We want to bid on the next round of police and civil-protection tenders, and for that we need our own surveillance drone: a hexacopter with a forward stereo camera so that it avoids obstacles by itself. Plan on 200 a year. Crews carry it in the back of a patrol van, so packed it has to fit a 750 mm cube (loose pieces can go in a bag beside it), and it should be ready to fly in five minutes. Without payload I want it at 9.4 kg or less, because one person lifts it out.

It carries our existing camera pods, 1.6 kg and up to 300 mm tall, for 20 minutes in a hover. The pods have a 30 mm neck with three bayonet lugs that pass notches of 13, 9 and 9 mm, turn 60° and meet a round 16 mm contact block. They look all round, so whatever the drone lands on has to be out of the picture within 8 seconds of take-off. Expect rough landings, 3 g and sometimes tail first. It flies over people, so one dead motor must not bring it down out of control. It also works in drizzle and at night, when the ground crew must see it.

Tenders score upkeep. Propellers, landing gear and batteries must be changeable in the field, and the rest at a depot with hand tools. Most buyers order two spare batteries with each aircraft. The price is fixed for years, so aim for a build cost of €9,000 without the camera pod, and don't sink that into tooling we can't earn back at this volume.

# The design

## What the loads come to

I size for the mass that the pieces add up to, not the mass we want: about 10.8 kg, so 12.4 kg with the pod.

- **Hover:** 12.4 × 9.81 / 6 = 20 N per rotor. A 559 mm propeller sweeps 0.245 m², so the ideal power is about 710 W for six. At 57 % from battery to air that is 1,250 W.
- **Full thrust:** 106 N per motor, five times the hover.
- **Landing at 3 g:** 12.4 × 9.81 × 3 / 2 = 180 N on each leg. Tail first, it acts 278 mm behind the leg and adds 50 N m.

## Layout choices

| Choice | Taken | Rejected, and why |
|---|---|---|
| Packing the arms | Fold 90° down | Folded flat against the hub, each arm would run into the next: it is about 460 mm long, while the roots are only some 200 mm apart and equally high. Plug-off arms mean six 58 A connections made in the field. |
| Clearing the view | Legs swing to level on a lead screw | A servo on the pivot would take the landing torque, 180 N × 0.204 m = 37 N m, in its gears. |
| Hub plates | 1.52 mm aluminium 7075 | Carbon would save an estimated 0.2 kg on the pair, but aluminium is cheaper to buy and cut. The cost aim decides. |
| Arm tubes | Carbon, 30 × 28 | Aluminium of that size weighs 96 g against 55 g for a side arm. |
| Battery | 12 cells, 44.4 V | Six cells would double the drives' peak from 348 A to 696 A. |

The motors stand 600 mm from the centre. That leaves almost 30 mm between the closest blade tips. The battery's middle is 68 mm behind the centre and the pod 125 mm ahead: 2.9 kg × 68 balances 1.6 kg × 125.

## Arms that thrust holds shut

Each arm turns on a 5 mm hardened pin set low and behind the tube's end. Thrust gives 106 N × 0.449 m = 48 N m, which presses the sleeve against its block about 30 mm above the pin. The stop and the pin therefore carry some 1.6 kN, and the latch carries none of it. In double shear the pin sees 1,600 / 39 mm² = 41 MPa. The tube bears 106 × 390 / 639 mm³ = 65 MPa at the sleeve's mouth.

The latch on top holds only the arm's weight and landing shocks. Its hook is a cam that a spring wedges against a post, so play is taken up. The post clicks in as the arm rises, which saves set-up time.

## Rotors

The motor gives 1.4 N m lasting and 2.9 N m peak; a hover needs about 0.6. Two 698 ball bearings, 18 mm apart, carry the shaft, and the controller needs no encoder.

With one motor dead, its opposite must idle too. Four rotors then carry 30 N each, at about 0.9 N m, still inside the lasting rating. Each arm has its own 50 A fuse, so a short costs one rotor.

Motors are canted 5° to alternate sides. In a hover that adds 20 N × sin 5° × 0.6 m = 1.0 N m of yaw to each rotor's 0.6 N m of reaction.

## Legs that lock themselves

An M5 screw drives a bronze barrel nut 31 mm along a slot, and the nut turns the leg's levers through 63°. That is 38 turns, or 5.7 s at 400 rpm.

- **Torque:** lifting a leg takes an estimated 1 N m, or at most 1 / 0.025 m = 40 N at the nut, in mid stroke where the lever is shortest. With friction of 0.2 in thread and collar this needs about 60 N mm; the gear motor gives 100.
- **Lock:** the thread climbs at 3.3°, well under its friction angle, so a landing can't drive it back.
- **Landing:** 37 N m over an effective 34 mm is 1,070 N of pull in the screw. It hangs on a collar, so none reaches the gear motor. At the 3.9 mm relief that is 90 MPa.
- **Tubes:** a tail-first landing bends the leg tube, 25 × 23, at about 130 MPa through the antenna clamp's bolt holes, and the skid tube, 20 × 18, at 180 × 238 / 270 mm³ = 159 MPa beside its joint.

The side arms fold through the plane of the legs, so the legs must come off first. Each slides on a keyed spigot, is held by a sprung catch, and connects its antenna blind.

## Pod, camera and electronics

The payload carrier hangs on four silicone balls rated at 2 kg each. The pod and an estimated 0.5 kg of carrier hang nearer the rear pair, which takes 53 %: at 3 g that is 3 × 2.1 × 0.53 / 2 = 1.7 kg on each rear ball. Both stereo modules sit on one aluminium bar, 100 mm apart, so the printed housing doesn't set their alignment. The flight board floats on soft balls at about 24 Hz, half the rotors' 47 Hz in a hover.

Each arm carries a power pair and a signal lead. A loop in the hub gives the 20 mm that folding takes, and rubber grips keep pull off the solder joints.

## Making 200 a year

| Pieces | Material | Process, and what it asks |
|---|---|---|
| Hub plates | 7075-T6 | Laser; everything flat |
| Hinge blocks, sleeves, latches, knuckles, leg brackets | 7075-T6 | Milled; rounded inside corners |
| Motor pods, battery rails | 6061-T6 | Milled |
| Motor bases and caps | 6061-T6 | Turned, then milled |
| Hinge and pivot pins | Stainless 420 | Turned, hardened, ground |
| Lead screw; barrel nut | Stainless 303; phosphor bronze | Turned, milled |
| Side walls | 5052-H32 | Laser, rolled |
| Deck | ASA | Formed; 4° draft |
| Stereo housing, antenna shells, carrier case, canopy lid, leg joints | PA12 | Printed; no tooling |
| Blades | PA6-GF30 | Moulded; 2,400 a year |
| Lamp covers; skid caps | PC; EPDM | Moulded; 1,200 and 800 a year |
| Battery case | ABS V0 | Moulded; 600 a year with spares |

Bought in: motor kits, gear motors, bearings, bushes, carbon tubes, cells, cameras, radio and vision computer.

## Assembly and upkeep

Arms are finished on the bench and screwed to the lower plate. Legs' drives, rails, power board, walls, stereo unit and carrier follow. The upper plate closes the hub with the flight board already on it, then come latches, mast and deck. Battery, legs and propellers go on last.

In the field, a battery is one thumb screw, a leg one catch and a propeller two screws. Those two carry a nylon locking patch, because liquid thread lock takes hours to harden and a propeller that works loose can hit someone. A new pair is packed with each spare propeller. An arm's wiring ends inside the hub, so changing one is a depot job.

## Check against the brief

| Target | Verdict |
|---|---|
| 9.4 kg without payload | **Missed**: about 10.8 kg; most of the excess is in machined hinges, pods and landing gear. These weigh only an estimated 2.5 kg, so motors a third smaller, still above three times the hover, must save 6 × 244 g / 3 = 0.5 kg and a battery a tenth smaller 0.3 kg. The other 0.6 kg must come out of the machined parts; that they can spare it is still to be shown. |
| 20 min with 1.6 kg | **Missed** at 12.4 kg: 533 Wh × 0.8 / 1,250 W = 20.5 min for the rotors alone; the electronics' 20 W or so leave hardly any reserve: 533 × 0.8 × 3 − 1,270 = 9 W for the pod and the lamps, so this too needs the lower weight. At 9.4 + 1.6 = 11 kg the rotors take 1,250 × (11 / 12.4)^1.5 = 1,044 W, and the smaller battery's 480 Wh leave 480 × 0.8 × 3 − 1,064 = 88 W. |
| 750 mm cube | Met: about 640 × 640 × 650, blades folded, legs off. Folded, it needs a cradle to stand in, or it can topple while the legs go on; one must be designed that fits the cube with it. |
| Pod 300 tall | Met: 347 mm under the coupling |
| Pod's neck and contacts | To be tested on a pod: notches 13, 9 and 9 and the 60° turn are as asked; the opening is 30.2, like the ring above it, because 30.0 would leave a 30 mm neck no play |
| Clear view in 8 s | To be tested: 5.7 s at rated speed. Raised, the leg antennas still hang about 22 mm below the coupling's face; if a pod sees them, they must move up to the hub. |
| 3 g, also tail first | To be tested: the lead screw's 90 MPa is under half the yield of stainless 303, about 240 MPa, but the tubes' maker must still confirm 159 MPa for the skid and 130 MPa for the drilled leg. The printed leg joints are the weak spot; if they crack, they must be milled from aluminium |
| One motor dead | To be tested: thrust suffices, but control is thin with the opposite rotor near idle. The flight program then gives up yaw, stays level and lets the pilot steer it clear of people to land; if tethered tests with the pod fail, it needs a parachute, which adds weight. |
| Drizzle | To be tested: the boards must be varnished with their plugs masked, and joints soldered later brushed over, which the model doesn't show yet; the lid sits on foam, but the pods are vented and the deck is open round the latches |
| Seen at night | To be tested: a switched lamp sits under every pod, but its range isn't worked out |
| Avoids obstacles | To be tested by day, **missed** at night: the two cameras look forward only, so the flight program must keep the nose in the direction of flight. For the dark they need lamps of their own, which are still missing |
| Ready in five minutes | To be tested |
| Field and depot changes | Met, with the patched screws above; bonded pieces, such as an arm's tube and sleeve, are changed as one, and a motor's wires must be unsoldered from its controller, and the battery socket's from the power board |
| €9,000 | Not costed; aluminium plates, printed covers and moulds only for repeated pieces serve it, but the build cost, and whether each mould pays back, must be worked out from suppliers' prices before we bid |

## Not yet in the model that follows

- Holding up its release: the landing with a dead motor, the stereo cameras' lamps, and the weight, with the hover time that hangs on it.
- Needed by delivery: the cradle and the boards' varnish.

design.py (build123d, millimetres) builds the pieces and their assembly, and ends with product, the parts list, where each made piece names the folder of its shop programs. Its other words: bodies: what moves as one, the first standing still; joins: how the copies of a body hold; joints: a tree, each at 0 in the pose drawn; stops: copies that meet at the end of a range; loops: pins that close a linkage; couples: gears, screws, belts and cables; springs: their two ends; cables: drawn only; order: each copy with the way it comes from, and how far; show: about six seconds of the product at work; bends: pressed aside as the other moves; yearly: how many are made in a year; spec: the ratings, loads, sizes and flows of such a product; drives: what moves each axis; tools: tool points with their payload; balances: it walks, flies, swims or balances. Part 1 of 4:

FILE: design.py
"""Folding surveillance hexacopter with retracting legs and a stereo camera. The nose points to -y."""
import functools
import math

from build123d import *


# Layout. Arms are counted anticlockwise from the right; a pair of sizes is (side arm, corner arm).
ARMS, SIDES = range(6), range(2)
ROOT_R, REACH = (173, 202), (435, 406)  # centre to the hub's shoulder; shoulder to the motor
ARM_Z, RISE, CANT, FOLD = 469, 7, 5, 90
ROTOR_ANGLE = (-81, 70, 110, 79, 73, -70)
PITCH = {2: 0.4, 2.5: 0.45, 3: 0.5, 4: 0.7, 5: 0.8}  # ISO metric coarse
CLEAR = {2: 2.4, 2.5: 2.9, 3: 3.4, 4: 4.5}  # ISO 273 medium
HEAD_ROOM = 6.2  # counterbore for a 5.5 head
TAP_PILOT = {2.2: 1.7, 2.9: 2.3}  # thread-forming screws in plastics
DOWEL_PRESS, DOWEL_SLIP = 0.02, 0.1  # an undersize reamer, and an oversize drill, for ISO 2338 m6 dowels
KEY_SIZE, KEY_SUNK = (16, 5, 5), 3  # DIN 6885 A

# Hub
PLATE_T, FLOOR_Z, BLOCK_H = 1.52, 443, 45
BELLY_Z, ROOF_Z, TOP_Z = FLOOR_Z - PLATE_T, FLOOR_Z + BLOCK_H, FLOOR_Z + BLOCK_H + PLATE_T
SHOULDER_W, WAIST_X, WAIST_R, NOSE_Y, FLANK_Y, CHEEK = 37, 128, 28, 205, 159, (70, 193)
WALL_T, WALL_IN, WALL_END, WALL_TAB, REAR_WALL_Y, REAR_WALL_W = 0.91, 1.8, 157, 10, 190, 140
WALL_TAB_X, WALL_TAB_Y, REAR_TAB_X = 163, (80, 140), 35
STAY_PATTERN = (124, 99)  # four standoffs keep the upper plate from buckling under the arms' thrust
DECK_Z, DECK_T, DECK_EDGE, DECK_DRAFT, DECK_PLAY = 496, 1.3, 3, 4, 0.05
CANOPY_FOOT, CANOPY_TOP, CANOPY_BLEND = (54, -104, 160), (46, -90, 146), 6  # half width, front, back
CANOPY_OPENING, CANOPY_POST, TAPE_T, TAPE_SQUEEZED = (38, -70, 122), 30, 1.1, 0.8
CANOPY_T = 0.9  # the sheet thins most over the canopy's top
CANOPY_Z = TOP_Z + CANOPY_POST + CANOPY_T - DECK_PLAY
LID_ROWS, LID_CROWN, LID_WALL = ((-91, 3.1), (28, 9.5), (147, 8.5)), 3.5, 1.6  # y, height of the edge
DECK_POSTS, LID_POST, LID_SEAT, LID_TONGUE = [(-31, -78), (31, -78)], (0, 131), 2, (30, 4.5, 2)  # tongue: width, reach, thickness

# Arm hinge and latch; x runs outward from the shoulder
TUBE_D, TUBE_BORE, TUBE_START, TUBE_END = 30, 28, -5, -48
SLEEVE_D, SLEEVE_AF, SLEEVE_FLAT, SLEEVE_L, SLEEVE_NECK, SLEEVE_SCREWS = 32.6, 35, 13, 45, 2, (10.5, 29)
HINGE_IN_ARM, HINGE_R, PIN_D, WIRE_WAY, LUG_GAP = (-14, -14), 7, 5, 20, (26, 10)
BUSH_D, BUSH_L, BUSH_FLANGE, BUSH_T = 7, 5, 11, 1
BLOCK_L, BLOCK_W, BLOCK_GAP, BLOCK_RELIEF = 30, 54, 37.2, 4.1
PIN_PLAY, PIN_THREAD, CLIP_GROOVE = 0.03, 6, (4, 0.8, BLOCK_W / 2 + 0.15)  # groove: diameter, width, from the pin's middle
BLOCK_WINDOW = (36, 28, 18.5)  # width, height, its middle above the plate
BLOCK_SCREWS = [(x, s * 22.8) for x in (-4.5, -25) for s in (-1, 1)]
BLOCK_DOWEL, BLOCK_DOWEL_L, TOP_DOWEL_X, FOOT_DOWEL_X = 3, 8, -10.5, -18.5  # they set the latch bracket on the block, and the block on the plate
TOP_DOWELS, FOOT_DOWELS = ([(x, y) for _, y in BLOCK_SCREWS[:2]] for x in (TOP_DOWEL_X, FOOT_DOWEL_X))
POST_X, POST_W, POST_Z, POST_R = (9, 20), 8, 499, 1.5
LATCH_AT, LATCH_PIN, LATCH_OPEN = (-4, 497), 4, 21
LATCH_W, LATCH_TOP, LATCH_NOSE, LATCH_HOOK, TAIL_W, TAIL_L, TAIL_T = 17, 17.5, 34, 4.5, 10, 25, 5.5
LATCH_STEP = (18, 22, 1.5)  # the top rises toward the nose: from, to, by
HOOK_CAM, HOOK_ROOM, LATCH_DROP, HEEL_L = 3, 1.5, 3, 7  # the hook's face is an arc about a point below the pin; the heel stops the latch so many degrees past shut
BRACKET_L, BRACKET_LIP, BRACKET_T, EAR_R, EAR_GAP = 13.5, 0.5, 2.5, 4.5, 10.3
SPRING_X, SPRING_D, SPRING_WIRE, SPRING_FREE, SPRING_WELL, SPRING_SEAT = -24.6, 6, 0.7, 29, 10.5, 1.5
SPRING_L = LATCH_AT[1] + SPRING_SEAT - ROOF_Z + SPRING_WELL

# Pod; x runs outward from the motor, z up from the tube's axis
POD_PLAN = [(-54, 24), (31.5, 24), (38, 20.5), (43.5, 0)]
POD_TOP, POD_BOTTOM, POD_STEP, POD_STEP_X = 20, -18.5, -11.5, (-30, -24)
POD_ROOM, POD_ROOF, POD_CORNER = [(-46.5, 22.6), (30.5, 22.6), (30.5, 14.5), (38, 14.5), (41.9, 0)], 17, 4.1
ROOF_SKIN, ROOF_POCKETS = 1.2, ([(-37, 13), (-19, 13)], [(17, 12.5), (37, 12.5)])  # half plans, behind and ahead of the land that cools the controller's bridge
CLAMP_END, CLAMP_D, CLAMP_AF, CLAMP_FLAT, CLAMP_SLIT, CLAMP_SCREWS = -93, 32.6, 34.5, 14.3, 2, (-79, -64)
LUG_X, LUG_Z, LUG_R, LUG_W = (-87, -68.5), -20.5, 3.5, 13
SEAT_Z, SEAT_R, RIB_W, GUSSET_W, GUSSET_Y, GUSSET_END = 26, 21, 9, 4, 11, 36
VENT_D, VENT_X, VENT_Z, VENT_PITCH, VENT_ROWS, VENT_COUNT = 2.2, -9.5, 5, (4.6, 4.2), 5, 16
PHASE_SLOT = (-42, 6, 16)
LENS_PLAN, LENS_Z, LENS_WALL = [(-53, 21.5), (19, 21.5), (24.2, 18.7), (29.2, 0)], -21.5, 1.6
LENS_FILLET = LENS_WALL / 2  # between floor and walls, and half of it at the posts' roots
LENS_NOSE, LENS_TAIL = (34, 17.5), (-50.2, 18)
ESC_SIZE, ESC_X, ESC_HOLES, PAD_T, BOARD_T = (66, 42), -4.5, (48, 34), 0.5, 1.6
LAMP_SIZE, LAMP_X, LAMP_HOLES, LAMP_Z = (30, 26), 0, 18, -13.5

# Motor and propeller; z runs up from the motor's foot
MOTOR_D, RIM_H, RIM_BORE, BASE_FLOOR, GROOVE_W, GROOVE_DEEP = 72, 8.5, 67.4, 1.2, 1.5, 1.2
BASE_GROOVES, CAP_GROOVES = (2.6, 5.9), (31.4, 34.4)
BOSS_D, BOSS_H, FOOT_PCD, PILOT_D, PILOT_H, PILOT_WELL = 9, 6, 32, 24, 1.5, (20, 6.5)
SHAFT_THREAD, SHAFT_SHORT, SHAFT_WASHER_T = 8, 1, 2
WAVE_D, WAVE_BORE, WAVE_T, WAVE_H = 18.6, 15.3, 0.25, 1  # preload washer for a 19 bearing seat, at its working height
BEARING_BORE, BEARING_D, BEARING_W, BEARING_Z, SHOULDER_D, SPACER_D = 8, 19, 6, (5, 23), 17, 11  # 698
STATOR_D, STATOR_BORE, STATOR_Z, STATOR_H, SLOTS, POLES, AIR_GAP = 64, 22, 11, 15, 24, 28, 0.4
YOKE_D, YOKE_T, TOOTH_W, TIP_T, SLOT_MOUTH = 48, 1.6, 2.8, 0.7, 1.8  # the laminations
COIL_SIZE, END_TURN, SPIDER_T, SPIDER_SPOKES, MAGNET_W = (6.7, 4.8), 1.2, 1, 6, 5.6  # coil: along and across its tooth; an aluminium spider carries the yoke
RING_D, RING_BORE, RING_Z, RING_TOP = 71, 68, 9, 29
CAP_UNDER, CAP_RIM, CAP_CROWN, CAP_TOP, CAP_BOSS, CAP_BORE = 36, 37, 39.5, 42, 25, 66
CAP_POCKETS = ((42, 1.7), (56, 0.9))  # steps under the crown, round the boss: diameter, depth
HUB_T, HUB_W, HUB_WAIST, HUB_SCREW_Y, BLADE_AT, BLADE_POST = 5, 19, 26, 9, 21, 8
WASHER_T, WASHER_D, ROOT_T, ROOT_R_BLADE, ROOT_FLAT, TOP_PLATE_T = 0.5, 16, 4.5, 12, 11, 2.66
EYE_BOSS_D, EYE_BOSS_H = 15, 1  # a collar on each face of the blade's eye
DISC_D, DISC_BORE, DISC_T, DISC_FREE, DISC_GAP = 16, 8.2, 0.4, 0.9, 0.6  # DIN 2093 series C
BLADE_Z, POST_TOP = CAP_TOP + HUB_T + WASHER_T + EYE_BOSS_H, HUB_T + 2 * (WASHER_T + EYE_BOSS_H) + ROOT_T + DISC_GAP
BLADE_FOLD = (-111.5, 116.5)
# along the blade, leading y, trailing y, leading z, trailing z, thickness, land of the edges; the sections are stacked near the eye's plane, so that the blade's pull doesn't bend its neck
BLADE_ROWS = [(11, 12, -12, 2.25, 2.25, 4.5, 4.5), (20, 12, -15, 2.9, 1.5, 4.5, 4.2), (30, 12.5, -24, 4.7, -3, 4.5, 2.8), (42, 13, -35, 6.8, -8, 4.4, 1.3),
              (55, 13.5, -38, 7.8, -9, 3.9, 0.9), (80, 13.5, -36, 7.5, -7.5, 3.2, 0.9), (120, 13, -29, 5.2, -5, 2.7, 0.9), (170, 12, -22, 3.1, -2.5, 2.3, 0.9),
              (220, 10.5, -17, 1.4, -2, 1.9, 0.9), (245, 9.5, -15, 0.7, -2, 1.7, 0.9), (251, 3, -14.5, -2, -4, 1.9, 1.1), (255.5, -3.5, -14, -6.5, -7.8, 2.5, 1.6),
              (258.5, -6, -14, -10.8, -11.6, 2.6, 2)]

# Retract and leg; a leg's z runs up the tube from its pivot, its x outward
SKID_X, SKID_Z, PIVOT_Z, SPLAY, LEG_SWING = 331, 14, 414, 27, 63
PIVOT_X = SKID_X - (PIVOT_Z - SKID_Z) * math.tan(math.radians(SPLAY))
LEG_L = (PIVOT_Z - SKID_Z) / math.cos(math.radians(SPLAY))
LEVER, LEVER_R, NUT_D, NUT_FLATS, NUT_BODY, NUT_CAM, NUT_L = 25, 7.6, 11, 9, 33, 6, 44
NUT_TRAVEL = LEVER * math.tan(math.radians(LEG_SWING / 2))  # each way from the pivot's height
COLUMN_W, COLUMN_T, COLUMN_FOOT, SLOT_FOOT, LUG_RADIUS, LUG_T, FLANGE_T = 15.5, 14, -26, -22.5, 8, 22, 4
PIVOT_BUSH, THRUST_BUSH = (8, 10, 7.5, 15, 1), (6, 8, 4, 12, 1)  # ISO 3547 steel-backed: bore, outside, length, flange and its thickness
SCREW_D, SCREW_RELIEF, THRUST_D, THRUST_T, THRUST_PLAY, SCREW_FOOT = 5, (3.9, 1.5), 11, 2, 0.1, -21.3  # the lead screw and its thrust collar
MOUNT_PILOT, GEARMOTOR_PILOT, TANG, TANG_FLOAT = (15, 1.5), (9.2, 1.5), (4, 2.5, 3), 0.5  # tang: diameter, across flats, length
THRUST_ROOM = 2 * THRUST_BUSH[4] + THRUST_T + THRUST_PLAY
MOUNT_H, THRUST_Z = THRUST_ROOM + THRUST_BUSH[2] - THRUST_BUSH[4] + GEARMOTOR_PILOT[1], BELLY_Z - PIVOT_Z - MOUNT_PILOT[1]
FLANGE_SCREWS = [(x, s * 28.5) for x in (-37, 1) for s in (-1, 1)]
COVER_SCREW, GEARMOTOR_D, GEARMOTOR_L, GEARMOTOR_EARS, EAR_T = (-18, 28.5), 16, 43, 12, 2
COVER_X, COVER_Y, COVER_LOW, COVER_WALL = (-42.5, -13), 22.7, -18, 1.5
SWITCH_SIZE, SWITCH_X, SWITCH_Z, SWITCH_HOLES, SWITCH_PUSH = (6.5, 5.8, 12.8), -34, 11, 6.5, 0.9
SWITCH_LEAD, COAX_WAY, COAX_D = (-37.5, 10.5, 4.5), (-5.5, -18.3), 5
KNUCKLE_X, KNUCKLE_W, FORK_GAP, BRIDGE_Z, SOCKET_Z = (-11.5, 12.6), 32, 24.2, -9, -22
SPIGOT_D, SPIGOT_L, SPIGOT_BORE, SPIGOT_NECK, KEY_Z = 19.94, 50, 16, (11.5, -41, -13.5), -31  # neck: the narrow bore behind the keyway, from and to
FERRULE_BORE, FERRULE_COLLAR, FERRULE_FLOOR, FERRULE_WAY = 20, -42, 1.5, 12
JACK_SIZE, PLUG_SIZE, COAX_GAP = (8, 19, 1.5), (6, 6, 6), 0.5  # jack: length, flange and its thickness; plug: carrier's length, nose's diameter and length
LINK_Z = SOCKET_Z - SPIGOT_L
PLUG_SEAT = LINK_Z - JACK_SIZE[2] - COAX_GAP - PLUG_SIZE[0]
CATCH_AT, CATCH_PIN, CATCH_W, CATCH_TIP, HOOK_W = (14.5, -2), 3, 23.8, (21.5, -22), 8
TOOTH_X, LEDGE_Z, LEDGE_PLAY, UNDERCUT, TOOTH_RAMP, CATCH_WINDOW = 10.3, -28.4, 0.4, 14, 62, (12.4, 5.5)  # the undercut makes the leg's weight pull the catch shut
CATCH_TOE, CATCH_SPRING_AT = (6.1, -7.6), (8.4, -7)  # toe: x, z; spring: x, y
CATCH_SPRING_D, CATCH_SPRING_WIRE, CATCH_SPRING_FREE, CATCH_SPRING_L = 4.5, 0.7, 16.5, 12.5
TOE_ARM = (CATCH_AT[0] - CATCH_TOE[0], CATCH_AT[1] - CATCH_TOE[1])
CATCH_OPEN = round(math.degrees(math.asin((CATCH_AT[1] - BRIDGE_Z) / math.hypot(*TOE_ARM)) - math.atan2(*TOE_ARM[::-1])), 1)  # the toe meets the knuckle
KEEPER_T, KEEPER_W, KEEPER_SCREW, KEEPER_END = 1.21, 5, -13.5, -22
LEG_D, LEG_BORE, SKID_D, SKID_BORE, SKID_L = 25, 23, 20, 18, 596
TEE_AF, TEE_FLAT, TEE_H, TEE_FLOOR, TEE_D, TEE_L, TEE_SCREWS, TEE_COLLAR = 30, 12, 56, 11.5, 26, 80, (30, 47), (27.5, 8)
SKID_CAP_D, SKID_CAP_L, SKID_CAP_END, SKID_CAP_GROOVES = 28, 40, 4, (8, 19)
AERIAL_Z, AERIAL_SLEEVE, AERIAL_DROP, AERIAL_BOLTS = -257, 29, 41, (-12, -34)
AERIAL_ARM, AERIAL_HEAD, AERIAL_L, AERIAL_LEAN = (18, 25, 22), 41, 134, 9  # arm: reach, height, thickness

# Stereo camera; z runs up from the lenses, y back from the face
STEREO_AT, BASELINE = (0, -260, 461.5), 100
HEAD_SIZE, BEZEL_SIZE, FACE_SIZE = (83.5, 24.5, 22.5), (76, 20, 17.5), (73.5, 17.4, 15)  # half width, half height at lobes and waist
HEAD_L, BEZEL_L, NECK_W, NECK_L, NECK_STEP, STEREO_WALL, FACE_T = 20, 7, 138, 80, 52, 1.6, 3
LENS_RING, WINDOW_D, BARREL_D, BAR_Y, BAR_T = 31, 24, 14, 27, 3.04
NECK_POSTS = [(s * x, y) for s in (-1, 1) for x, y in ((56, 73), (26, 67))]
HATCH_Y, HATCH_W, HATCH_SCREWS = (22, 51), 134, [(s * x, y) for s in (-1, 1) for x, y in ((62, 26), (62, 47), (38, 26))]
HATCH_T, HATCH_SEAT, HATCH_SPOT, HATCH_WAIST, HATCH_OPENING = 3.6, 1.6, 5, (24, 31, 5), (116, 30, 49)  # waist: half widths and depth; opening: width, from, to
HATCH_Z = ROOF_Z - STEREO_AT[2] - 2 - HATCH_T
BAR_SCREWS, CAMERA_HOLES = 24, 20

# Satellite antenna
MAST_Y, MAST_D, MAST_BORE, FOOT_D, FOOT_H, COLLAR_D, COLLAR_H, FOOT_SCREWS = -187, 14, 12, 26, 8.5, 17, 16.5, 10
MAST_SCREW_Z, FOOT_SKEW = 5, 12  # the foot's screws stand so many degrees off its diameter, so that it fits one way only
MAST_THREAD, MAST_SEAT, MAST_WAY, MAST_KEY = 5.5, 1.5, 10.5, (2.8, 4)  # key: width, length
DOME_Z, DOME_PLAN, DOME_UP, DOME_DOWN, DOME_WALL = 603.5, (74, 20, 32), 9, 7.5, 1.5  # plan: half width, half depth at ends and middle
DOME_SCREWS, DOME_NECK = [(a * 52, b * 11) for a in (-1, 1) for b in (-1, 1)], (42, 3.5, 25, 21.5)
RECEIVER_Z, RECEIVER_SCREWS = -1.3, 26

# Payload carrier
FRONT_DAMPER, REAR_DAMPER, DAMPER_D, DAMPER_NECK, EYE_D = (52, -200), (104, -58), 23, 12, 23
HANG_L, DAMPER_ARM_T, DAMPER_ARM_W, TRAY_Z = 25, 6.35, 9, 389.5
DAMPER_TOP = BELLY_Z - HANG_L - DAMPER_ARM_T
HANG_POINTS = [(52, -160), (52, -64), (78, -58)]
CASE_W, CASE_Y, CASE_TOP, CASE_SIDE, CASE_KEEL, CASE_WALL, CASE_LEDGE = 150, (-186, -80), 405, 372, 366, 2, 385
RIB_PITCH, RIB_GAP, CASE_POSTS = 8.4, 3, [(s * 62, y) for s in (-1, 1) for y in (-150, -88)]
REAR_BAR_SCREWS, REAR_BAR_Y = 50, -70
HANGER_X, HANGER_Y, HANGER_L, HANGER_H, HANGER_HOOK, HANGER_SCREWS, TAB_SCREWS = (70, 79), -180, 46, 33, 61, (4, 11), (11, 19)
HANGER_POCKET = (12, 27, 6.5)  # lower edge, upper edge, depth
COUPLING_Y, COUPLING_W, COUPLING_Z, COUPLING_H, COUPLING_BEVEL, COUPLING_SCREWS = -125, 59, 347, 17, 6, 44
BAYONET_D, CONTACTS_D, LOCK_Z, THUMB_SCREWS = 30, 16, 10, {"Payload": 20, "Battery": 16}
BAYONET_NOTCHES, BAYONET_TURN, BAYONET_FLOOR, BAYONET_LUG, BAYONET_ROOM = {90: 13, 210: 9, 330: 9}, 60, 3, 3, (48, 53, 7)  # notches by angle and width; room: below, above, the step

# Battery
PACK_SIZE, PACK_Y, PACK_TOP, PACK_WALL, PACK_FLOOR, PACK_LID = (150, 205, 56), 68, 438.5, 1.6, 1.8, 0.8
PACK_CORNER, PACK_DRAFT, PACK_PARTING, PACK_SEAT = 4, 1, -4, -7  # seat: of the thumb screw
PACK_LEAN = (PACK_SIZE[2] - PACK_WALL) * math.tan(math.radians(PACK_DRAFT))
LEAD_ROOM, SWELL_ROOM, GAUGE_SIZE, GAUGE_AT = 9, 4.1, (40, 1, 10), (42, -10)
CELLS = (PACK_SIZE[0] - 2 * (PACK_WALL + PACK_LEAN) - 0.4, PACK_SIZE[1] - 2 * PACK_WALL - PACK_LEAN - LEAD_ROOM - 0.4, PACK_SIZE[2] - PACK_WALL - PACK_FLOOR - SWELL_ROOM)
RAIL_X, RAIL_Y, RAIL_L, RAIL_H, RAIL_GROOVE, RAIL_WEB, RAIL_SCREW_X, RAIL_SCREWS = (75.5, 84.2), 65, 170, 10.5, 3.5, 1.5, 81.6, (-75, 0, 75)
RUNNER_W, RUNNER_LOW, RUNNER_PLAY, RUNNER_NOSE, PACK_TAB_Y, TAB_SLOT = 3.5, 5.1, 0.3, 12, 181, 2
PLUG_Z, PLUG_NOSE, PLUG_PLAY, PLUG_LEAD = 426, (34, 12, 8), 0.3, 1.5  # nose: width, height, length
CLINCH_HOLE = 5.4  # for an M4 self-clinching nut

# Electronics in the hub
POWER_SIZE, POWER_HOLES, POST_H = (110, 110), (100, 100), 8
FLIGHT_SIZE, FLIGHT_Y, FLIGHT_HOLES, MOUNT_BALL = (66, 66), -25, (58, 58), 9
RADIO_SIZE, RADIO_Y, RADIO_HOLES = (58, 84, 16), 70, (48, 74)
VISION_SIZE, VISION_Y, VISION_HOLES = (87, 58, 26), -125, (78, 48)
ENCODER_SIZE, ENCODER_HOLES = (90, 56, 18), (80, 46)
SOCKET_Y, SOCKET_HOLES = -47, 32
WIRE_HOLES = {"battery": (0, -72, 24), "payload": (0, -166, 16), "aerial": (112, 44, 6), "switch": (PIVOT_X + SWITCH_LEAD[0], *SWITCH_LEAD[1:])}
LOOP_X = (-94, -62)  # crest and trough of the arm wires' loop, which gives the 20 that folding takes
GRIP_T, GRIP_SLIT, ARM_WIRES = 5, 0.3, [(-3, 2, 3.4), (3, 2, 3.4), (0, -3, 2)]  # across, up, diameter
CANOPY_SLOTS, SLOT_SIZE = (18, -68), (44, 14)

# Plugs and wire pads on the boards: x, y, and for a plug at an edge the way it faces
BATTERY_PADS, ARM_PLUGS = [(x, -47) for x in (-15, -5.5, 5.5, 15)], [(55, 0, 0), (32, 55, 90), (-32, 55, 90), (-55, 0, 180), (-32, -55, 270), (32, -55, 270)]
LEAD_HOLE = 4.4  # for 8 AWG
POWER_PLUGS = {"flight": (0, 20), "radio": (24, 16), "vision": (24, 7), "payload": (24, -2)}
FLIGHT_PLUGS = {"arm 1": (33, 11, 0), "arm 2": (33, 20, 0), "arm 3": (-33, 20, 180), "arm 4": (-33, 11, 180), "arm 5": (-33, -20, 180), "arm 6": (33, -20, 0),
                "leg 1": (33, -9, 0), "leg 2": (-33, -9, 180), "switches 1": (33, 2, 0), "switches 2": (-33, 2, 180),
                "power": (-4, 33, 90), "radio": (13, 33, 90), "vision": (-14, -33, 270), "satellites": (0, -33, 270), "payload": (14, -33, 270)}
FLIGHT_UPRIGHT = {"battery": (-17, -20), "service": (18.5, 3)}
ESC_PADS, ESC_PHASES, ESC_PLUGS, LAMP_PADS = ((-15.5, 17.3), (-15.5, -17.3)), [(0.5, y) for y in (-12.5, 0, 12.5)], {"signal": (27.5, 6), "lamp": (27.5, -6)}, (-11, 2.1)

UP, DOWN, OUT, IN, BACK, FRONT = (0, 0, 1), (0, 0, -1), (1, 0, 0), (-1, 0, 0), (0, 1, 0), (0, -1, 0)
LOW = (Align.CENTER, Align.CENTER, Align.MIN)
CUT = Mode.SUBTRACT


def turned(point, angle):
    """A point of a plane, turned about the origin."""
    c, s = math.cos(math.radians(angle)), math.sin(math.radians(angle))
    return point[0] * c - point[1] * s, point[0] * s + point[1] * c


def in_arm(x, z):
    """A place given from the shoulder and the floor, along and across the rising arm."""
    return turned((x, z - ARM_Z), -RISE)


HINGE_X, HINGE_Z = turned(HINGE_IN_ARM, RISE)[0], ARM_Z + turned(HINGE_IN_ARM, RISE)[1]
FOLD_STOP = HINGE_X - (SLEEVE_AF / 2 + HINGE_IN_ARM[1]) / math.cos(math.radians(RISE)) + (HINGE_Z - FLOOR_Z) * math.tan(math.radians(RISE))


def corners(size, x=0, y=0):
    return [(x + a * size[0] / 2, y + b * size[1] / 2) for a in (-1, 1) for b in (-1, 1)]


def both_sides(half):
    """An outline from its half at +y."""
    return [*half, *[(p[0], -p[1], *p[2:]) for p in reversed(half) if p[1]]]


def figure(points, mode=Mode.ADD):
    """Adds a polygon to the sketch; a third number rounds that corner."""
    flat = [p[:2] for p in points]
    if sum(a[0] * b[1] - a[1] * b[0] for a, b in zip(flat, flat[1:] + flat[:1])) < 0:
        flat.reverse()
    with BuildSketch() as sketch:
        Polygon(*flat, align=None)
        for x, y, radius in (p for p in points if len(p) > 2):
            fillet(sketch.vertices().sort_by_distance((x, y, 0))[0], radius)
    add(sketch.sketch, mode=mode)


def octagon(across, flat):
    a, f = across / 2, flat / 2
    return both_sides([(a, f), (f, a), (-f, a), (-a, f)])


def padded_round(d, across, flat, blend=8.1):
    """A round neck with a flat pad on each of four sides, blended into it."""
    corner, r = (across / 2, flat / 2), d / 2
    far = math.hypot(*corner)
    angle = math.atan2(flat, across) + math.acos((far ** 2 + (r + blend) ** 2 - blend ** 2) / (2 * far * (r + blend)))
    foot = turned((r, 0), math.degrees(angle))
    with BuildSketch() as neck:
        with BuildLine():
            for a in range(0, 360, 90):
                points = [turned(p, a) for p in ((corner[0], -corner[1]), corner, foot, foot[::-1], corner[::-1])]
                Line(*points[:2])
                for start, end, radius in zip(points[1:], points[2:], (blend, -r, blend)):
                    RadiusArc(start, end, radius)
        make_face()
    return neck.sketch


def round_corners(sketch, places, radius):
    fillet([sketch.vertices().sort_by_distance((x, y, 0))[0] for x, y in places], radius)


def hollow_corners(sketch):
    """The sharp inside corners of a sketch's outline."""
    face = sketch.faces()[0]
    ring = [Vector(*turned((0.2, 0), a + 3)) for a in range(0, 360, 15)]
    return [v for v in face.outer_wire().vertices() if sum(face.is_inside(Vector(v) + step) for step in ring) > 13]


def rod(at, way, d, length, mode=Mode.ADD):
    with Locations(Plane(at, z_dir=way)):
        Cylinder(d / 2, length, align=LOW, mode=mode)


def hole(at, way, d, depth):
    rod(at, way, d, depth, CUT)


def tapped(at, way, size, depth):
    """A blind thread, with its core hole three pitches deeper."""
    hole(at, way, size, depth)
    hole(at, way, size - PITCH[size], depth + 3 * PITCH[size])


def lead_in(at, way, d, size=0.3):
    """The chamfer at a bore's mouth."""
    with Locations(Plane(at, z_dir=way)):
        Cone(d / 2 + size, d / 2, size, align=LOW, mode=CUT)


def seat_through(x, z, d, width):
    """A reamed hole across a piece that is centred on y = 0, with a lead-in at each end."""
    hole((x, width / 2, z), FRONT, d, width)
    for s in (-1, 1):
        lead_in((x, s * width / 2, z), (0, -s, 0), d)


def brick(x, y, z, mode=Mode.ADD):
    """A box between two values on each axis."""
    with Locations((sum(x) / 2, sum(y) / 2, sum(z) / 2)):
        Box(abs(x[1] - x[0]), abs(y[1] - y[0]), abs(z[1] - z[0]), mode=mode)


def span(width, middle=0):
    return middle - width / 2, middle + width / 2


def spun(profile, mode=Mode.ADD):
    """Revolves (diameter, z) points about z."""
    with BuildSketch(Plane.XZ) as section:
        figure([(p[0] / 2, *p[1:]) for p in profile])
    revolve(section.sketch, Axis.Z, mode=mode)


def on_root(k, x, y):
    """A place at arm k's shoulder, in the hub's plan."""
    return turned((ROOT_R[k % 3 > 0] + x, y), 60 * k)


def on_leg(side, x, y):
    return turned((PIVOT_X + x, y), 180 * side)


FOOT_POINTS = [turned((FOOT_SCREWS, 0), a) for a in (FOOT_SKEW, 180 - FOOT_SKEW)]


# ---------------------------------------------------------------- hub

def hub_plan(inset=0, corner=3):
    half = [(0, NOSE_Y), (*CHEEK, corner), (WAIST_X, FLANK_Y, corner), (WAIST_X, SHOULDER_W, WAIST_R), (ROOT_R[0], SHOULDER_W, corner)]
    right = [*half, *[(p[0], -p[1], *p[2:]) for p in reversed(half)]]
    with BuildSketch() as plan:
        figure([*right, *[(-p[0], *p[1:]) for p in reversed(right[1:-1])]])
        round_corners(plan, [(0, NOSE_Y), (0, -NOSE_Y)], 100)
        if inset:
            offset(amount=-inset)
    return plan.sketch


def frame_holes():
    """What both plates have: screw holes for blocks, retracts, stays and stereo unit, and slots for the walls' tabs."""
    with Locations(*[on_root(k, *p) for k in ARMS for p in BLOCK_SCREWS], *[on_leg(s, *p) for s in SIDES for p in FLANGE_SCREWS], *corners(STAY_PATTERN)):
        Circle(CLEAR[4] / 2, mode=CUT)
    with Locations(*[(x, STEREO_AT[1] + y) for x, y in NECK_POSTS]):
        Circle(CLEAR[3] / 2, mode=CUT)
    inset, slot = WALL_IN + WALL_T / 2, (WALL_TAB + 0.4, WALL_T + 0.3)
    with Locations(*corners((2 * WALL_TAB_X, 2 * (SHOULDER_W - inset))), (REAR_TAB_X, REAR_WALL_Y), (-REAR_TAB_X, REAR_WALL_Y)):
        Rectangle(*slot, mode=CUT)
    with Locations(*[p for y in WALL_TAB_Y for p in corners((2 * (WAIST_X - inset), 2 * y))]):
        Rectangle(*slot, rotation=90, mode=CUT)


def windows(*outlines):
    """Lightening windows, each with its mirror image."""
    for points in outlines:
        for s in (-1, 1):
            figure([(s * x, y, 6) for x, y in points], CUT)


def make_lower_plate():
    with BuildPart() as plate:
        with BuildSketch():
            add(hub_plan())
            frame_holes()
            for k in ARMS:
                figure([on_root(k, x, y) for x, y in ((FOLD_STOP, 18.4), (5, 18.4), (5, -18.4), (FOLD_STOP, -18.4))], CUT)  # the arm folds through here
            rails = [(s * RAIL_SCREW_X, RAIL_Y + y) for s in (-1, 1) for y in RAIL_SCREWS]
            hangs = [(s * x, y) for s in (-1, 1) for x, y in HANG_POINTS]
            with Locations(*rails, *hangs, *corners(POWER_HOLES), *corners(VISION_HOLES, y=VISION_Y), (SOCKET_HOLES / 2, SOCKET_Y), (-SOCKET_HOLES / 2, SOCKET_Y)):
                Circle(CLEAR[3] / 2, mode=CUT)
            with Locations(*[on_root(k, *p) for k in ARMS for p in FOOT_DOWELS]):
                Circle((BLOCK_DOWEL + DOWEL_SLIP) / 2, mode=CUT)
            with Locations((0, PACK_TAB_Y)):
                Circle(CLINCH_HOLE / 2, mode=CUT)
            for x, y, d in WIRE_HOLES.values():
                with Locations((x, y), *([(-x, -y)] if x else [])):
                    Circle(d / 2, mode=CUT)
            for s in SIDES:
                with Locations(Pos(*on_leg(s, -LEVER, 0))):
                    SlotCenterToCenter(2 * GEARMOTOR_EARS - 6, GEARMOTOR_D + 1, rotation=90, mode=CUT)
            windows([(6, -38), (44, -38), (44, 38), (6, 38)], [(6, 60), (68, 60), (68, 116), (6, 116)], [(42, 124), (68, 124), (68, 146), (42, 168)],
                    [(91, 54), (118, 54), (118, 128), (91, 128)], [(88, -54), (118, -54), (118, -128), (62, -148), (62, -72), (88, -72)], [(54, -38), (72, -30), (72, 30), (54, 38)],
                    [(4, -88), (33, -88), (33, -153), (4, -153)], [(14, -160), (44, -160), (44, -185), (14, -185)], [(5, 126), (35, 126), (35, 172), (5, 172)],
                    [(20, -60), (44, -60), (44, -80), (20, -80)])
        extrude(amount=PLATE_T)
    return plate.part


def make_upper_plate():
    with BuildPart() as plate:
        with BuildSketch():
            add(hub_plan())
            frame_holes()
            for k in ARMS:
                figure([on_root(k, x, s * (TAIL_W / 2 + 0.5)) for x, s in ((-31, 1), (-12, 1), (-12, -1), (-31, -1))], CUT)  # the latch's tail dips through here
            with Locations(*DECK_POSTS, LID_POST, *corners(FLIGHT_HOLES, y=FLIGHT_Y), *corners(RADIO_HOLES, y=RADIO_Y), *[(x, MAST_Y + y) for x, y in FOOT_POINTS], *[on_root(k, *p) for k in ARMS for p in TOP_DOWELS]):
                Circle(CLEAR[3] / 2, mode=CUT)
            with Locations((0, MAST_Y)):
                Circle(MAST_WAY / 2, mode=CUT)
            with Locations(*[(0, y) for y in CANOPY_SLOTS]):
                SlotOverall(*SLOT_SIZE, mode=CUT)  # cables to the canopy
            with Locations((0, FLIGHT_Y), (0, RADIO_Y)):
                RectangleRounded(38, 48, 6, mode=CUT)
            windows([(42, -52), (78, -38), (78, 38), (42, 52)], [(42, 62), (86, 46), (116, 46), (116, 90), (42, 116)], [(42, -62), (86, -46), (116, -46), (116, -90), (42, -116)],
                    [(44, 124), (116, 99), (116, 122), (56, 152)], [(44, -124), (116, -99), (116, -122), (56, -152)],
                    [(4, 138), (38, 138), (54, 180), (4, 180)], [(4, -84), (34, -84), (34, -126), (50, -172), (4, -172)], [(88, -18), (124, -18), (124, 18), (88, 18)])
        extrude(amount=PLATE_T)
    return plate.part


def make_side_wall():
    """Closes the hub between a side arm and a corner arm; the same either way up."""
    x, y, r = WAIST_X - WALL_IN, SHOULDER_W - WALL_IN, WAIST_R + WALL_IN
    with BuildPart() as wall:
        with BuildSketch():
            figure([(ROOT_R[0] - 1, y), (x, y, r), (x, WALL_END), (x - WALL_T, WALL_END), (x - WALL_T, y - WALL_T, r + WALL_T), (ROOT_R[0] - 1, y - WALL_T)])
        extrude(amount=BLOCK_H / 2, both=True)
        brick(span(WALL_TAB, WALL_TAB_X), (y - WALL_T, y), span(BLOCK_H + 2 * PLATE_T))
        for at in WALL_TAB_Y:
            brick((x - WALL_T, x), span(WALL_TAB, at), span(BLOCK_H + 2 * PLATE_T))
    return wall.part


def make_rear_wall():
    with BuildPart() as wall:
        with BuildSketch():
            Rectangle(REAR_WALL_W, BLOCK_H)
            with GridLocations(2 * REAR_TAB_X, 0, 2, 1):
                Rectangle(WALL_TAB, BLOCK_H + 2 * PLATE_T)
            with GridLocations(7, 0, 15, 1):
                SlotOverall(28, 3, rotation=90, mode=CUT)  # cooling air leaves here
        extrude(amount=WALL_T)
    return wall.part


def canopy_plan(size, grow=0):
    half, front, back = size
    with BuildSketch() as plan:
        with Locations((0, (front + back) / 2)):
            RectangleRounded(2 * (half + grow), back - front + 2 * grow, 7 + grow)
    return plan.sketch


def deck_body(skin=0):
    """The deck and its canopy as a solid on the upper plate: the outside, or with skin the face that lies on the forming tool."""
    high, hump = DECK_Z - TOP_Z - skin, CANOPY_Z - TOP_Z - min(skin, CANOPY_T)
    lean = high * math.tan(math.radians(DECK_DRAFT))
    with BuildPart() as body:
        loft([hub_plan(skin, 6), Pos(0, 0, high) * hub_plan(skin + lean, 6)], ruled=True)
        fillet(body.edges().group_by(Axis.Z)[-1], DECK_EDGE + 0.7 - skin)
        loft([Pos(0, 0, high) * canopy_plan(CANOPY_FOOT, -0.7 * skin), Pos(0, 0, hump) * canopy_plan(CANOPY_TOP, -0.7 * skin)], ruled=True)
        fillet(body.faces().filter_by(Plane.XY).sort_by(Axis.Z)[1].inner_wires()[0].edges(), CANOPY_BLEND + skin)
        fillet(body.edges().group_by(Axis.Z)[-1], 1.5 + DECK_T - skin)
    return body.part


def deck_cutouts():
    """What is routed out of the formed deck: latches, mast foot, and the opening and screw holes under the lid."""
    with BuildSketch() as cuts:
        for k in ARMS:
            wide = [BLOCK_W / 2 + 1.5] * 2
            if k % 3:
                wide[k % 3 == 2] += 12  # runs out at the flank
            back, tail = -BRACKET_L - 1.5, TAIL_W / 2 + 2
            figure([(*on_root(k, x, y), *r) for x, y, *r in ((8, -wide[0]), (back, -wide[0], 3), (back, -tail), (-32, -tail, 3), (-32, tail, 3), (back, tail), (back, wide[1], 3), (8, wide[1]))])
        with Locations((0, MAST_Y - 5)):
            RectangleRounded(FOOT_D + 4, FOOT_D + 14, 3)
        add(canopy_plan(CANOPY_OPENING))
        with Locations(*DECK_POSTS, LID_POST):
            Circle(CLEAR[3] / 2)
    return cuts.sketch


def make_deck():
    with BuildPart() as deck:
        add(deck_body())
        add(deck_body(DECK_T), mode=CUT)
        extrude(deck_cutouts(), amount=CANOPY_Z - TOP_Z + 1, dir=UP, mode=CUT)
    return deck.part


def make_lid_tape():
    """Foam tape, stuck to the deck: the lid squeezes it."""
    with BuildPart() as tape:
        extrude(canopy_plan(CANOPY_TOP, -1.5), amount=TAPE_T)
        extrude(canopy_plan(CANOPY_TOP, -5), amount=TAPE_T, mode=CUT)
    return tape.part


def make_canopy_lid():
    """Its tongue slides under the deck at the front and one screw holds its back; it opens the way to the flight board."""
    half = CANOPY_TOP[0] + 0.5
    with BuildPart() as lid:
        for drop, grow, mode in ((0, 0.5, Mode.ADD), (LID_WALL, -3.5, CUT)):
            with BuildPart(mode=mode):
                for y, edge in LID_ROWS:
                    with BuildSketch(Plane.XZ.offset(-y - math.copysign(1, y))):
                        with BuildLine():
                            Polyline((-half - 1, edge - drop), (-half - 1, -2), (half + 1, -2), (half + 1, edge - drop))
                            ThreePointArc((half + 1, edge - drop), (0, edge + LID_CROWN - drop), (-half - 1, edge - drop))
                        make_face()
                loft()
                extrude(canopy_plan(CANOPY_TOP, grow), amount=20, mode=Mode.INTERSECT)
        (width, reach, thick), edge, under = LID_TONGUE, CANOPY_OPENING[1], -TAPE_SQUEEZED - CANOPY_T - 0.2
        with BuildSketch(Plane.YZ):
            figure([(edge + 0.5, 7.5), (edge + 0.5, under), (edge - reach + 2, under), (edge - reach, under - 0.8), (edge - reach, under - thick), (edge + 3, under - thick), (edge + 3, 7.5)])
        extrude(amount=width / 2, both=True)
        rod((*LID_POST, -TAPE_SQUEEZED), UP, 9, LID_ROWS[-1][1] + LID_CROWN)
        hole((*LID_POST, -TAPE_SQUEEZED), UP, CLEAR[3], 20)
        hole((*LID_POST, LID_SEAT), UP, HEAD_ROOM, 20)
    return lid.part


# ---------------------------------------------------------------- arm

def make_hinge_block():
    back = HINGE_X - HINGE_R
    with BuildPart() as block:
        with BuildSketch():
            with Locations((-BLOCK_L / 2, 0)):
                RectangleRounded(BLOCK_L, BLOCK_W, 2)
            with Locations((back + 15, 0)):
                Rectangle(30, BLOCK_GAP, mode=CUT)
            with Locations(*[(back, s * (BLOCK_GAP / 2 - BLOCK_RELIEF)) for s in (-1, 1)]):
                Circle(BLOCK_RELIEF, mode=CUT)  # room for the sleeve's corners
        extrude(amount=BLOCK_H)
        for x, y in BLOCK_SCREWS:
            tapped((x, y, 0), UP, 4, 7.5)
            tapped((x, y, BLOCK_H), DOWN, 4, 7.5)
        for points, z, into, proud in ((TOP_DOWELS, BLOCK_H, DOWN, PLATE_T + BRACKET_T), (FOOT_DOWELS, 0, UP, PLATE_T)):
            for x, y in points:
                hole((x, y, z), into, BLOCK_DOWEL - DOWEL_PRESS, BLOCK_DOWEL_L - proud + 0.5)
                hole((x, y, z), into, BLOCK_DOWEL - 0.2, BLOCK_DOWEL_L - proud + 1.5)
                lead_in((x, y, z), into, BLOCK_DOWEL - DOWEL_PRESS)
        seat_through(HINGE_X, HINGE_Z - FLOOR_Z, PIN_D, BLOCK_W)
        with BuildSketch(Plane.YZ.offset(-BLOCK_L)):
            with Locations((0, BLOCK_WINDOW[2])):
                RectangleRounded(*BLOCK_WINDOW[:2], 4.1)  # the arm's wires
        extrude(amount=BLOCK_L, mode=CUT)
        hole((SPRING_X, 0, BLOCK_H), DOWN, SPRING_D + 0.4, SPRING_WELL)
        for s in (-1, 1):
            with BuildSketch(Plane.XZ.offset(s * BLOCK_W / 2)):
                figure([(-BLOCK_L + 2.5, 12, 4.1), (-BLOCK_L + 11.5, 12, 4.1), (-BLOCK_L + 11.5, 16.5, 0.4), (-2.5, 16.5, 4.1), (-2.5, 34, 4.1), (-BLOCK_L + 2.5, 34, 4.1)])
            extrude(amount=-s * ((BLOCK_W - BLOCK_GAP) / 2 - 1.5), mode=CUT)
    return block.part


def make_arm_sleeve():
    half = SLEEVE_AF / 2
    heel = in_arm(HINGE_X - HINGE_R, HINGE_Z)
    crown = (heel[0] + (half - heel[1]) * math.tan(math.radians(RISE)), half)
    with BuildPart() as sleeve:
        with BuildSketch(Plane.XZ) as side:
            figure([heel, crown, (SLEEVE_L, half), (SLEEVE_L, -half), (HINGE_IN_ARM[0], -half), HINGE_IN_ARM])
            with Locations(HINGE_IN_ARM):
                Circle(HINGE_R)
            round_corners(side, [(HINGE_IN_ARM[0] + HINGE_R, -half)], 3.3)
        extrude(amount=half, both=True)
        with BuildSketch(Plane.YZ.offset(SLEEVE_NECK)):
            Rectangle(SLEEVE_AF, SLEEVE_AF)
            add(padded_round(SLEEVE_D, SLEEVE_AF, SLEEVE_FLAT), mode=CUT)
        extrude(amount=SLEEVE_L, mode=CUT)
        with BuildSketch(Plane.XZ):  # the post that the latch hooks
            tops = [in_arm(x, POST_Z) for x in POST_X]
            roots = [(x - (z - half) * math.tan(math.radians(RISE)), half) for x, z in tops]
            figure([(roots[0][0] - 3, half - 1), (roots[0][0] - 3, half), (*roots[0], 2.1), (*tops[0], POST_R), (*tops[1], POST_R), (*roots[1], 2.1), (roots[1][0] + 3, half), (roots[1][0] + 3, half - 1)])
        extrude(amount=POST_W / 2, both=True)
        hole((SLEEVE_L, 0, 0), IN, TUBE_D + 0.2, SLEEVE_L - TUBE_START)
        lead_in((SLEEVE_L, 0, 0), IN, TUBE_D + 0.2, 0.5)
        hole((SLEEVE_L, 0, 0), IN, WIRE_WAY, 2 * SLEEVE_L)
        with BuildSketch(Plane.YZ.offset(TUBE_START - 1.5)):  # the wires bend between the lugs
            with Locations((0, LUG_GAP[1] - SLEEVE_AF / 2)):
                RectangleRounded(LUG_GAP[0], SLEEVE_AF + 6, 5.7)
        extrude(amount=-SLEEVE_L, mode=CUT)
        seat_through(*HINGE_IN_ARM, BUSH_D, SLEEVE_AF)
        for x in SLEEVE_SCREWS:
            hole((x, half, 0), FRONT, 3, SLEEVE_AF)
    return sleeve.part


def make_hinge_pin():
    """A DIN 6799 clip holds it at each end."""
    d, (floor, width, inner) = PIN_D - PIN_PLAY, CLIP_GROOVE
    end = [(d, inner), (floor, inner), (floor, inner + width), (d, inner + width), (d, inner + width + 1), (d - 0.8, inner + width + 1.4), (0, inner + width + 1.4)]
    with BuildPart() as pin:
        spun([*end, *[(across, -z) for across, z in reversed(end)]])
    return pin.part


def make_latch_bracket():
    x, z = LATCH_AT[0], LATCH_AT[1] - TOP_Z
    with BuildPart() as bracket:
        with BuildSketch():
            with Locations(((BRACKET_LIP - BRACKET_L) / 2, 0)):
                RectangleRounded(BRACKET_L + BRACKET_LIP, BLOCK_W + 1, 2)
            with Locations(*TOP_DOWELS):
                Circle((BLOCK_DOWEL + DOWEL_SLIP) / 2, mode=CUT)
            with Locations(*BLOCK_SCREWS[:2]):
                Circle(CLEAR[4] / 2, mode=CUT)
        extrude(amount=BRACKET_T)
        with BuildSketch(Plane.XZ):
            with Locations((x, z)):
                Circle(EAR_R)
            with Locations((x, (z + BRACKET_T) / 2)):
                Rectangle(2 * EAR_R, z - BRACKET_T)
        extrude(amount=LATCH_W / 2, both=True)
        brick(span(20), span(EAR_GAP), (BRACKET_T, 20), CUT)
        hole((x, -LATCH_W / 2, z), BACK, LATCH_PIN - DOWEL_PRESS, LATCH_W)
        lead_in((x, -LATCH_W / 2, z), BACK, LATCH_PIN - DOWEL_PRESS)
    return bracket.part

def make_latch():
    """About its pin. A thumb on the tail lifts the hook off the sleeve's post. The hook's face is a cam of 7 degrees, which the spring wedges
    against the post until no play is left; while the arm is folded the heel rests on the bracket, so that the rising post clicks in."""
    roof, relief = POST_Z - LATCH_AT[1] + HOOK_ROOM, EAR_R + 1
    cam = math.hypot(POST_X[1] - POST_R - LATCH_AT[0], POST_Z - POST_R - LATCH_AT[1] + HOOK_CAM) + POST_R
    heel = BRACKET_LIP - LATCH_AT[0] + HEEL_L * math.tan(math.radians(LATCH_DROP))
    with BuildPart() as latch:
        with BuildSketch(Plane.XZ) as side:
            figure([(-TAIL_L, 0), (0, 0), (0, -4), (heel, -4, 1.3), (heel, -HEEL_L), (heel + 3, -HEEL_L), (heel + 3, -LATCH_HOOK), (LATCH_NOSE - 4, -LATCH_HOOK),
                    (LATCH_NOSE - 1.5, -LATCH_HOOK + 2), (LATCH_NOSE, LATCH_TOP), (LATCH_STEP[1], LATCH_TOP), (LATCH_STEP[0], LATCH_TOP - LATCH_STEP[2], 4.1), (2, LATCH_TOP - LATCH_STEP[2]),
                    (1, TAIL_T, 1.3), (-TAIL_L + 4, TAIL_T, 3), (-TAIL_L, TAIL_T + 1.5)])
            Circle(4)
            with BuildSketch(mode=CUT) as throat:
                with Locations((0, -HOOK_CAM)):
                    Circle(cam)
                figure([(heel + 3, -10), (LATCH_NOSE, -10), (LATCH_NOSE, roof), (heel + 3, roof)], Mode.INTERSECT)
                fillet(throat.vertices().group_by(Axis.Y)[-1], 1.3)
            round_corners(side, [(-4, 0)], 1.3)
        extrude(amount=LATCH_W / 2, both=True)
        for s in (-1, 1):
            with BuildSketch(Plane.XZ.offset(s * TAIL_W / 2)):
                Circle(relief)
                figure([(-30, -8), (0, -8), (0, 20), (-30, 20)])
                figure([(0, -8), (relief, -8), (relief, 0), (0, 0)])
                figure([(-1, 0), (2, 0), (2, 20), (-1, 20)])
            extrude(amount=s * LATCH_W, mode=CUT)
        with BuildSketch(Plane.XY.offset(LATCH_TOP)):
            with Locations((17.5, 0)):
                RectangleRounded(27, LATCH_W - 3, 3.3)
        extrude(amount=-11, mode=CUT)
        with BuildSketch():
            for s in (-1, 1):
                figure([(LATCH_NOSE - 5, s * LATCH_W / 2), (LATCH_NOSE + 1, s * (LATCH_W / 2 - 3.6)), (LATCH_NOSE + 1, s * LATCH_W / 2)])
        extrude(amount=LATCH_TOP, both=True, mode=CUT)
        hole((0, LATCH_W, 0), FRONT, LATCH_PIN + 0.1, 2 * LATCH_W)
        hole((SPRING_X - LATCH_AT[0], 0, 0), UP, SPRING_D + 0.4, SPRING_SEAT)
    return latch.part


def make_latch_spring():
    return ring(SPRING_D - 2 * SPRING_WIRE, SPRING_D, SPRING_L)


def make_arm_tube(reach):
    with BuildPart() as tube:
        rod((TUBE_START, 0, 0), OUT, TUBE_D, reach + TUBE_END - TUBE_START)
        hole((TUBE_START, 0, 0), OUT, TUBE_BORE, reach)
        for x in SLEEVE_SCREWS:
            hole((x, TUBE_D, 0), FRONT, 3.1, 2 * TUBE_D)
        for x in CLAMP_SCREWS:
            hole((reach + x, 0, 0), UP, 3.1, TUBE_D)
    return tube.part


def seat_plane(hand):
    return Plane(Pos(0, 0, SEAT_Z) * Rot(hand * CANT, 0, 0))


def pod_step():
    """The side view of all that lies above the joint between pod and lamp cover."""
    with BuildSketch(Plane.XZ) as above:
        figure([(-100, POD_BOTTOM), (POD_STEP_X[0], POD_BOTTOM), (POD_STEP_X[1], POD_STEP), (100, POD_STEP), (100, 60), (-100, 60)])
    return above.sketch


def vent_places():
    return [(VENT_X + (i - (VENT_COUNT - 1 - row % 2) / 2) * VENT_PITCH[0], VENT_Z + (row - (VENT_ROWS - 1) / 2) * VENT_PITCH[1]) for row in range(VENT_ROWS) for i in range(VENT_COUNT - row % 2)]


@functools.cache
def make_pod(hand=1):
    """Clamps on the tube, houses the speed controller and carries the motor on a seat canted to one hand."""
    back, side, flat = POD_PLAN[0][0], POD_PLAN[0][1], CLAMP_AF / 2
    seat = seat_plane(hand)
    with BuildPart() as pod:
        with BuildSketch(Plane.XY.offset(POD_TOP)) as crown:
            Circle(SEAT_R)
            Rectangle(RIB_W, 2 * side)
            with Locations((GUSSET_END / 2, 0)):
                Rectangle(GUSSET_END, GUSSET_W + 2)
            with Locations((-GUSSET_END / 2, GUSSET_Y), (-GUSSET_END / 2, -GUSSET_Y)):
                Rectangle(GUSSET_END, GUSSET_W)
            fillet(hollow_corners(crown), 2.1)
        extrude(amount=SEAT_Z - POD_TOP + 4)
        with BuildSketch(Plane.XZ):
            for s in (-1, 1):
                figure([(s * GUSSET_END, POD_TOP), (s * GUSSET_END, 40), (s * SEAT_R, 40), (s * SEAT_R, SEAT_Z + 1.5)])
        extrude(amount=side, both=True, mode=CUT)
        split(bisect_by=seat, keep=Keep.BOTTOM)
        with BuildSketch(Plane.XY.offset(POD_BOTTOM)):
            figure(both_sides(POD_PLAN))
        extrude(amount=POD_TOP - POD_BOTTOM)
        extrude(pod_step(), amount=side + 1, both=True, mode=Mode.INTERSECT)
        with BuildSketch(Plane.XY.offset(POD_ROOF)):
            figure(both_sides([(*p, 3 if i == 2 else POD_CORNER) for i, p in enumerate(POD_ROOM)]))
        extrude(amount=POD_BOTTOM - POD_ROOF, mode=CUT)
        with BuildSketch(Plane.XY.offset(POD_ROOF)):
            for plan in ROOF_POCKETS:
                figure(both_sides([(*p, POD_CORNER) for p in plan]))
        extrude(amount=POD_TOP - ROOF_SKIN - POD_ROOF, mode=CUT)
        with BuildSketch(Plane.YZ.offset(CLAMP_END)):
            add(padded_round(CLAMP_D, CLAMP_AF, CLAMP_FLAT))
        extrude(amount=back - CLAMP_END)
        with BuildSketch(Plane.XZ):
            for x in LUG_X:
                figure([(x - 5.8, 1 - flat), (x - 5.8, -flat), (x - LUG_R, -flat, 2.1), (x - LUG_R, LUG_Z), (x + LUG_R, LUG_Z), (x + LUG_R, -flat, 2.1), (x + 5.8, -flat), (x + 5.8, 1 - flat)])
                with Locations((x, LUG_Z)):
                    Circle(LUG_R)
        extrude(amount=LUG_W / 2, both=True)
        hole((CLAMP_END, 0, 0), OUT, TUBE_D + 0.04, TUBE_END - CLAMP_END)
        lead_in((CLAMP_END, 0, 0), OUT, TUBE_D + 0.04, 0.5)
        hole((CLAMP_END, 0, 0), OUT, 25, POD_ROOM[0][0] - CLAMP_END)
        with BuildSketch():
            SlotCenterPoint((CLAMP_END, 0), (back - 3, 0), CLAMP_SLIT)
        extrude(amount=LUG_Z - LUG_R, mode=CUT)
        for x in LUG_X:
            hole((x, 0, LUG_Z), FRONT, CLEAR[3], side)
            hole((x, 0, LUG_Z), BACK, 3, side)
        for x in CLAMP_SCREWS:
            hole((x, 0, 0), UP, 3, flat)
        for s in (-1, 1):
            with BuildSketch(Plane.XZ.offset(s * side)):
                with Locations(*vent_places()):
                    Circle(VENT_D / 2)
            extrude(amount=-s * 4, mode=CUT)
            tapped((LENS_NOSE[0], s * LENS_NOSE[1], POD_STEP), UP, 2.5, 7.5)
            tapped((LENS_TAIL[0], s * LENS_TAIL[1], POD_BOTTOM), UP, 2.5, 6)
        for x, y in corners(ESC_HOLES, ESC_X):
            hole((x, y, POD_ROOF), UP, 2.5, POD_TOP - POD_ROOF + 2)
        with BuildSketch(Plane.XY.offset(POD_ROOF)):
            with Locations((PHASE_SLOT[0], 0)):
                SlotOverall(PHASE_SLOT[2], PHASE_SLOT[1], rotation=90)
        extrude(amount=POD_TOP - POD_ROOF, mode=CUT)
        for d, depth in ((PILOT_D, 2 * PILOT_H), PILOT_WELL):
            with BuildSketch(seat):
                Circle(d / 2)
            extrude(amount=-depth, mode=CUT)
        for d, start in ((CLEAR[4], 0), (8, -4)):
            with BuildSketch(seat.offset(start)):
                with PolarLocations(FOOT_PCD / 2, 4, 45):
                    Circle(d / 2)
            extrude(amount=-12, mode=CUT)
    return pod.part


def lens_body(inset=0):
    """The lamp cover as a solid, or with inset the room inside it."""
    with BuildPart() as body:
        low = inset / (POD_STEP - LENS_Z)
        for z, plan in ((POD_STEP, POD_PLAN), (LENS_Z + inset, [(a + (c - a) * low, b + (d - b) * low) for (a, b), (c, d) in zip(LENS_PLAN, POD_PLAN)])):
            with BuildSketch(Plane.XY.offset(z)):
                figure(both_sides([(x + inset if i == 0 else x - 1.8 * inset, y - inset if y else 0) for i, (x, y) in enumerate(plan)]))
        loft(ruled=True)
    return body.part


def lens_spot_faces():
    for s in (-1, 1):
        hole((LENS_NOSE[0], s * LENS_NOSE[1], POD_STEP - 1.5), DOWN, 5.2, 10)


def make_lamp_cover():
    with BuildPart() as cover:
        add(lens_body())
        with BuildPart(mode=CUT) as room:
            add(lens_body(LENS_WALL))
            fillet(room.faces().sort_by(Axis.Z)[0].edges(), LENS_FILLET)
            for s in (-1, 1):
                for (x, y), d in ((LENS_NOSE, 8), (LENS_TAIL, 6)):
                    with Locations((x, s * y, LENS_Z)):
                        Cone(d / 2 + 0.2, d / 2, POD_STEP - LENS_Z, align=LOW, mode=CUT)
                with Locations((LAMP_X, s * LAMP_HOLES / 2, LENS_Z + LENS_WALL)):
                    Cone(2.6, 2.4, LAMP_Z - LENS_Z - LENS_WALL, align=LOW, mode=CUT)
            fillet([root.edge() for root in room.faces().sort_by(Axis.Z)[0].inner_wires()], LENS_FILLET / 2)
        extrude(pod_step(), amount=30, both=True, mode=CUT)
        lens_spot_faces()
        for s in (-1, 1):
            with Locations(Plane((LAMP_X, s * LAMP_HOLES / 2, LAMP_Z), z_dir=DOWN)):
                Cone(TAP_PILOT[2.2] / 2 + 0.05, TAP_PILOT[2.2] / 2 - 0.05, 5.6, align=LOW, mode=CUT)
            for x, y in (LENS_NOSE, LENS_TAIL):
                hole((x, s * y, POD_STEP), DOWN, CLEAR[2.5], 10)
    return cover.part


# ---------------------------------------------------------------- motor and propeller

def grooves(d, heights):
    """The points of cooling grooves in a turned profile that runs upward."""
    return [p for z in heights for p in ((d, z - GROOVE_W / 2), (d - 2 * GROOVE_DEEP, z - GROOVE_W / 2), (d - 2 * GROOVE_DEEP, z + GROOVE_W / 2), (d, z + GROOVE_W / 2))]


def base_bosses():
    """Four lobes round the motor's tube, for its screws."""
    with BuildPart() as bosses:
        with BuildSketch() as plan:
            Circle(STATOR_BORE / 2 + 1)
            for a in (45, 135):
                SlotCenterToCenter(FOOT_PCD, BOSS_D, rotation=a)
            fillet(hollow_corners(plan), 4.1)
            Circle(STATOR_BORE / 2 - 1, mode=CUT)
        extrude(amount=BOSS_H)
    return bosses.part
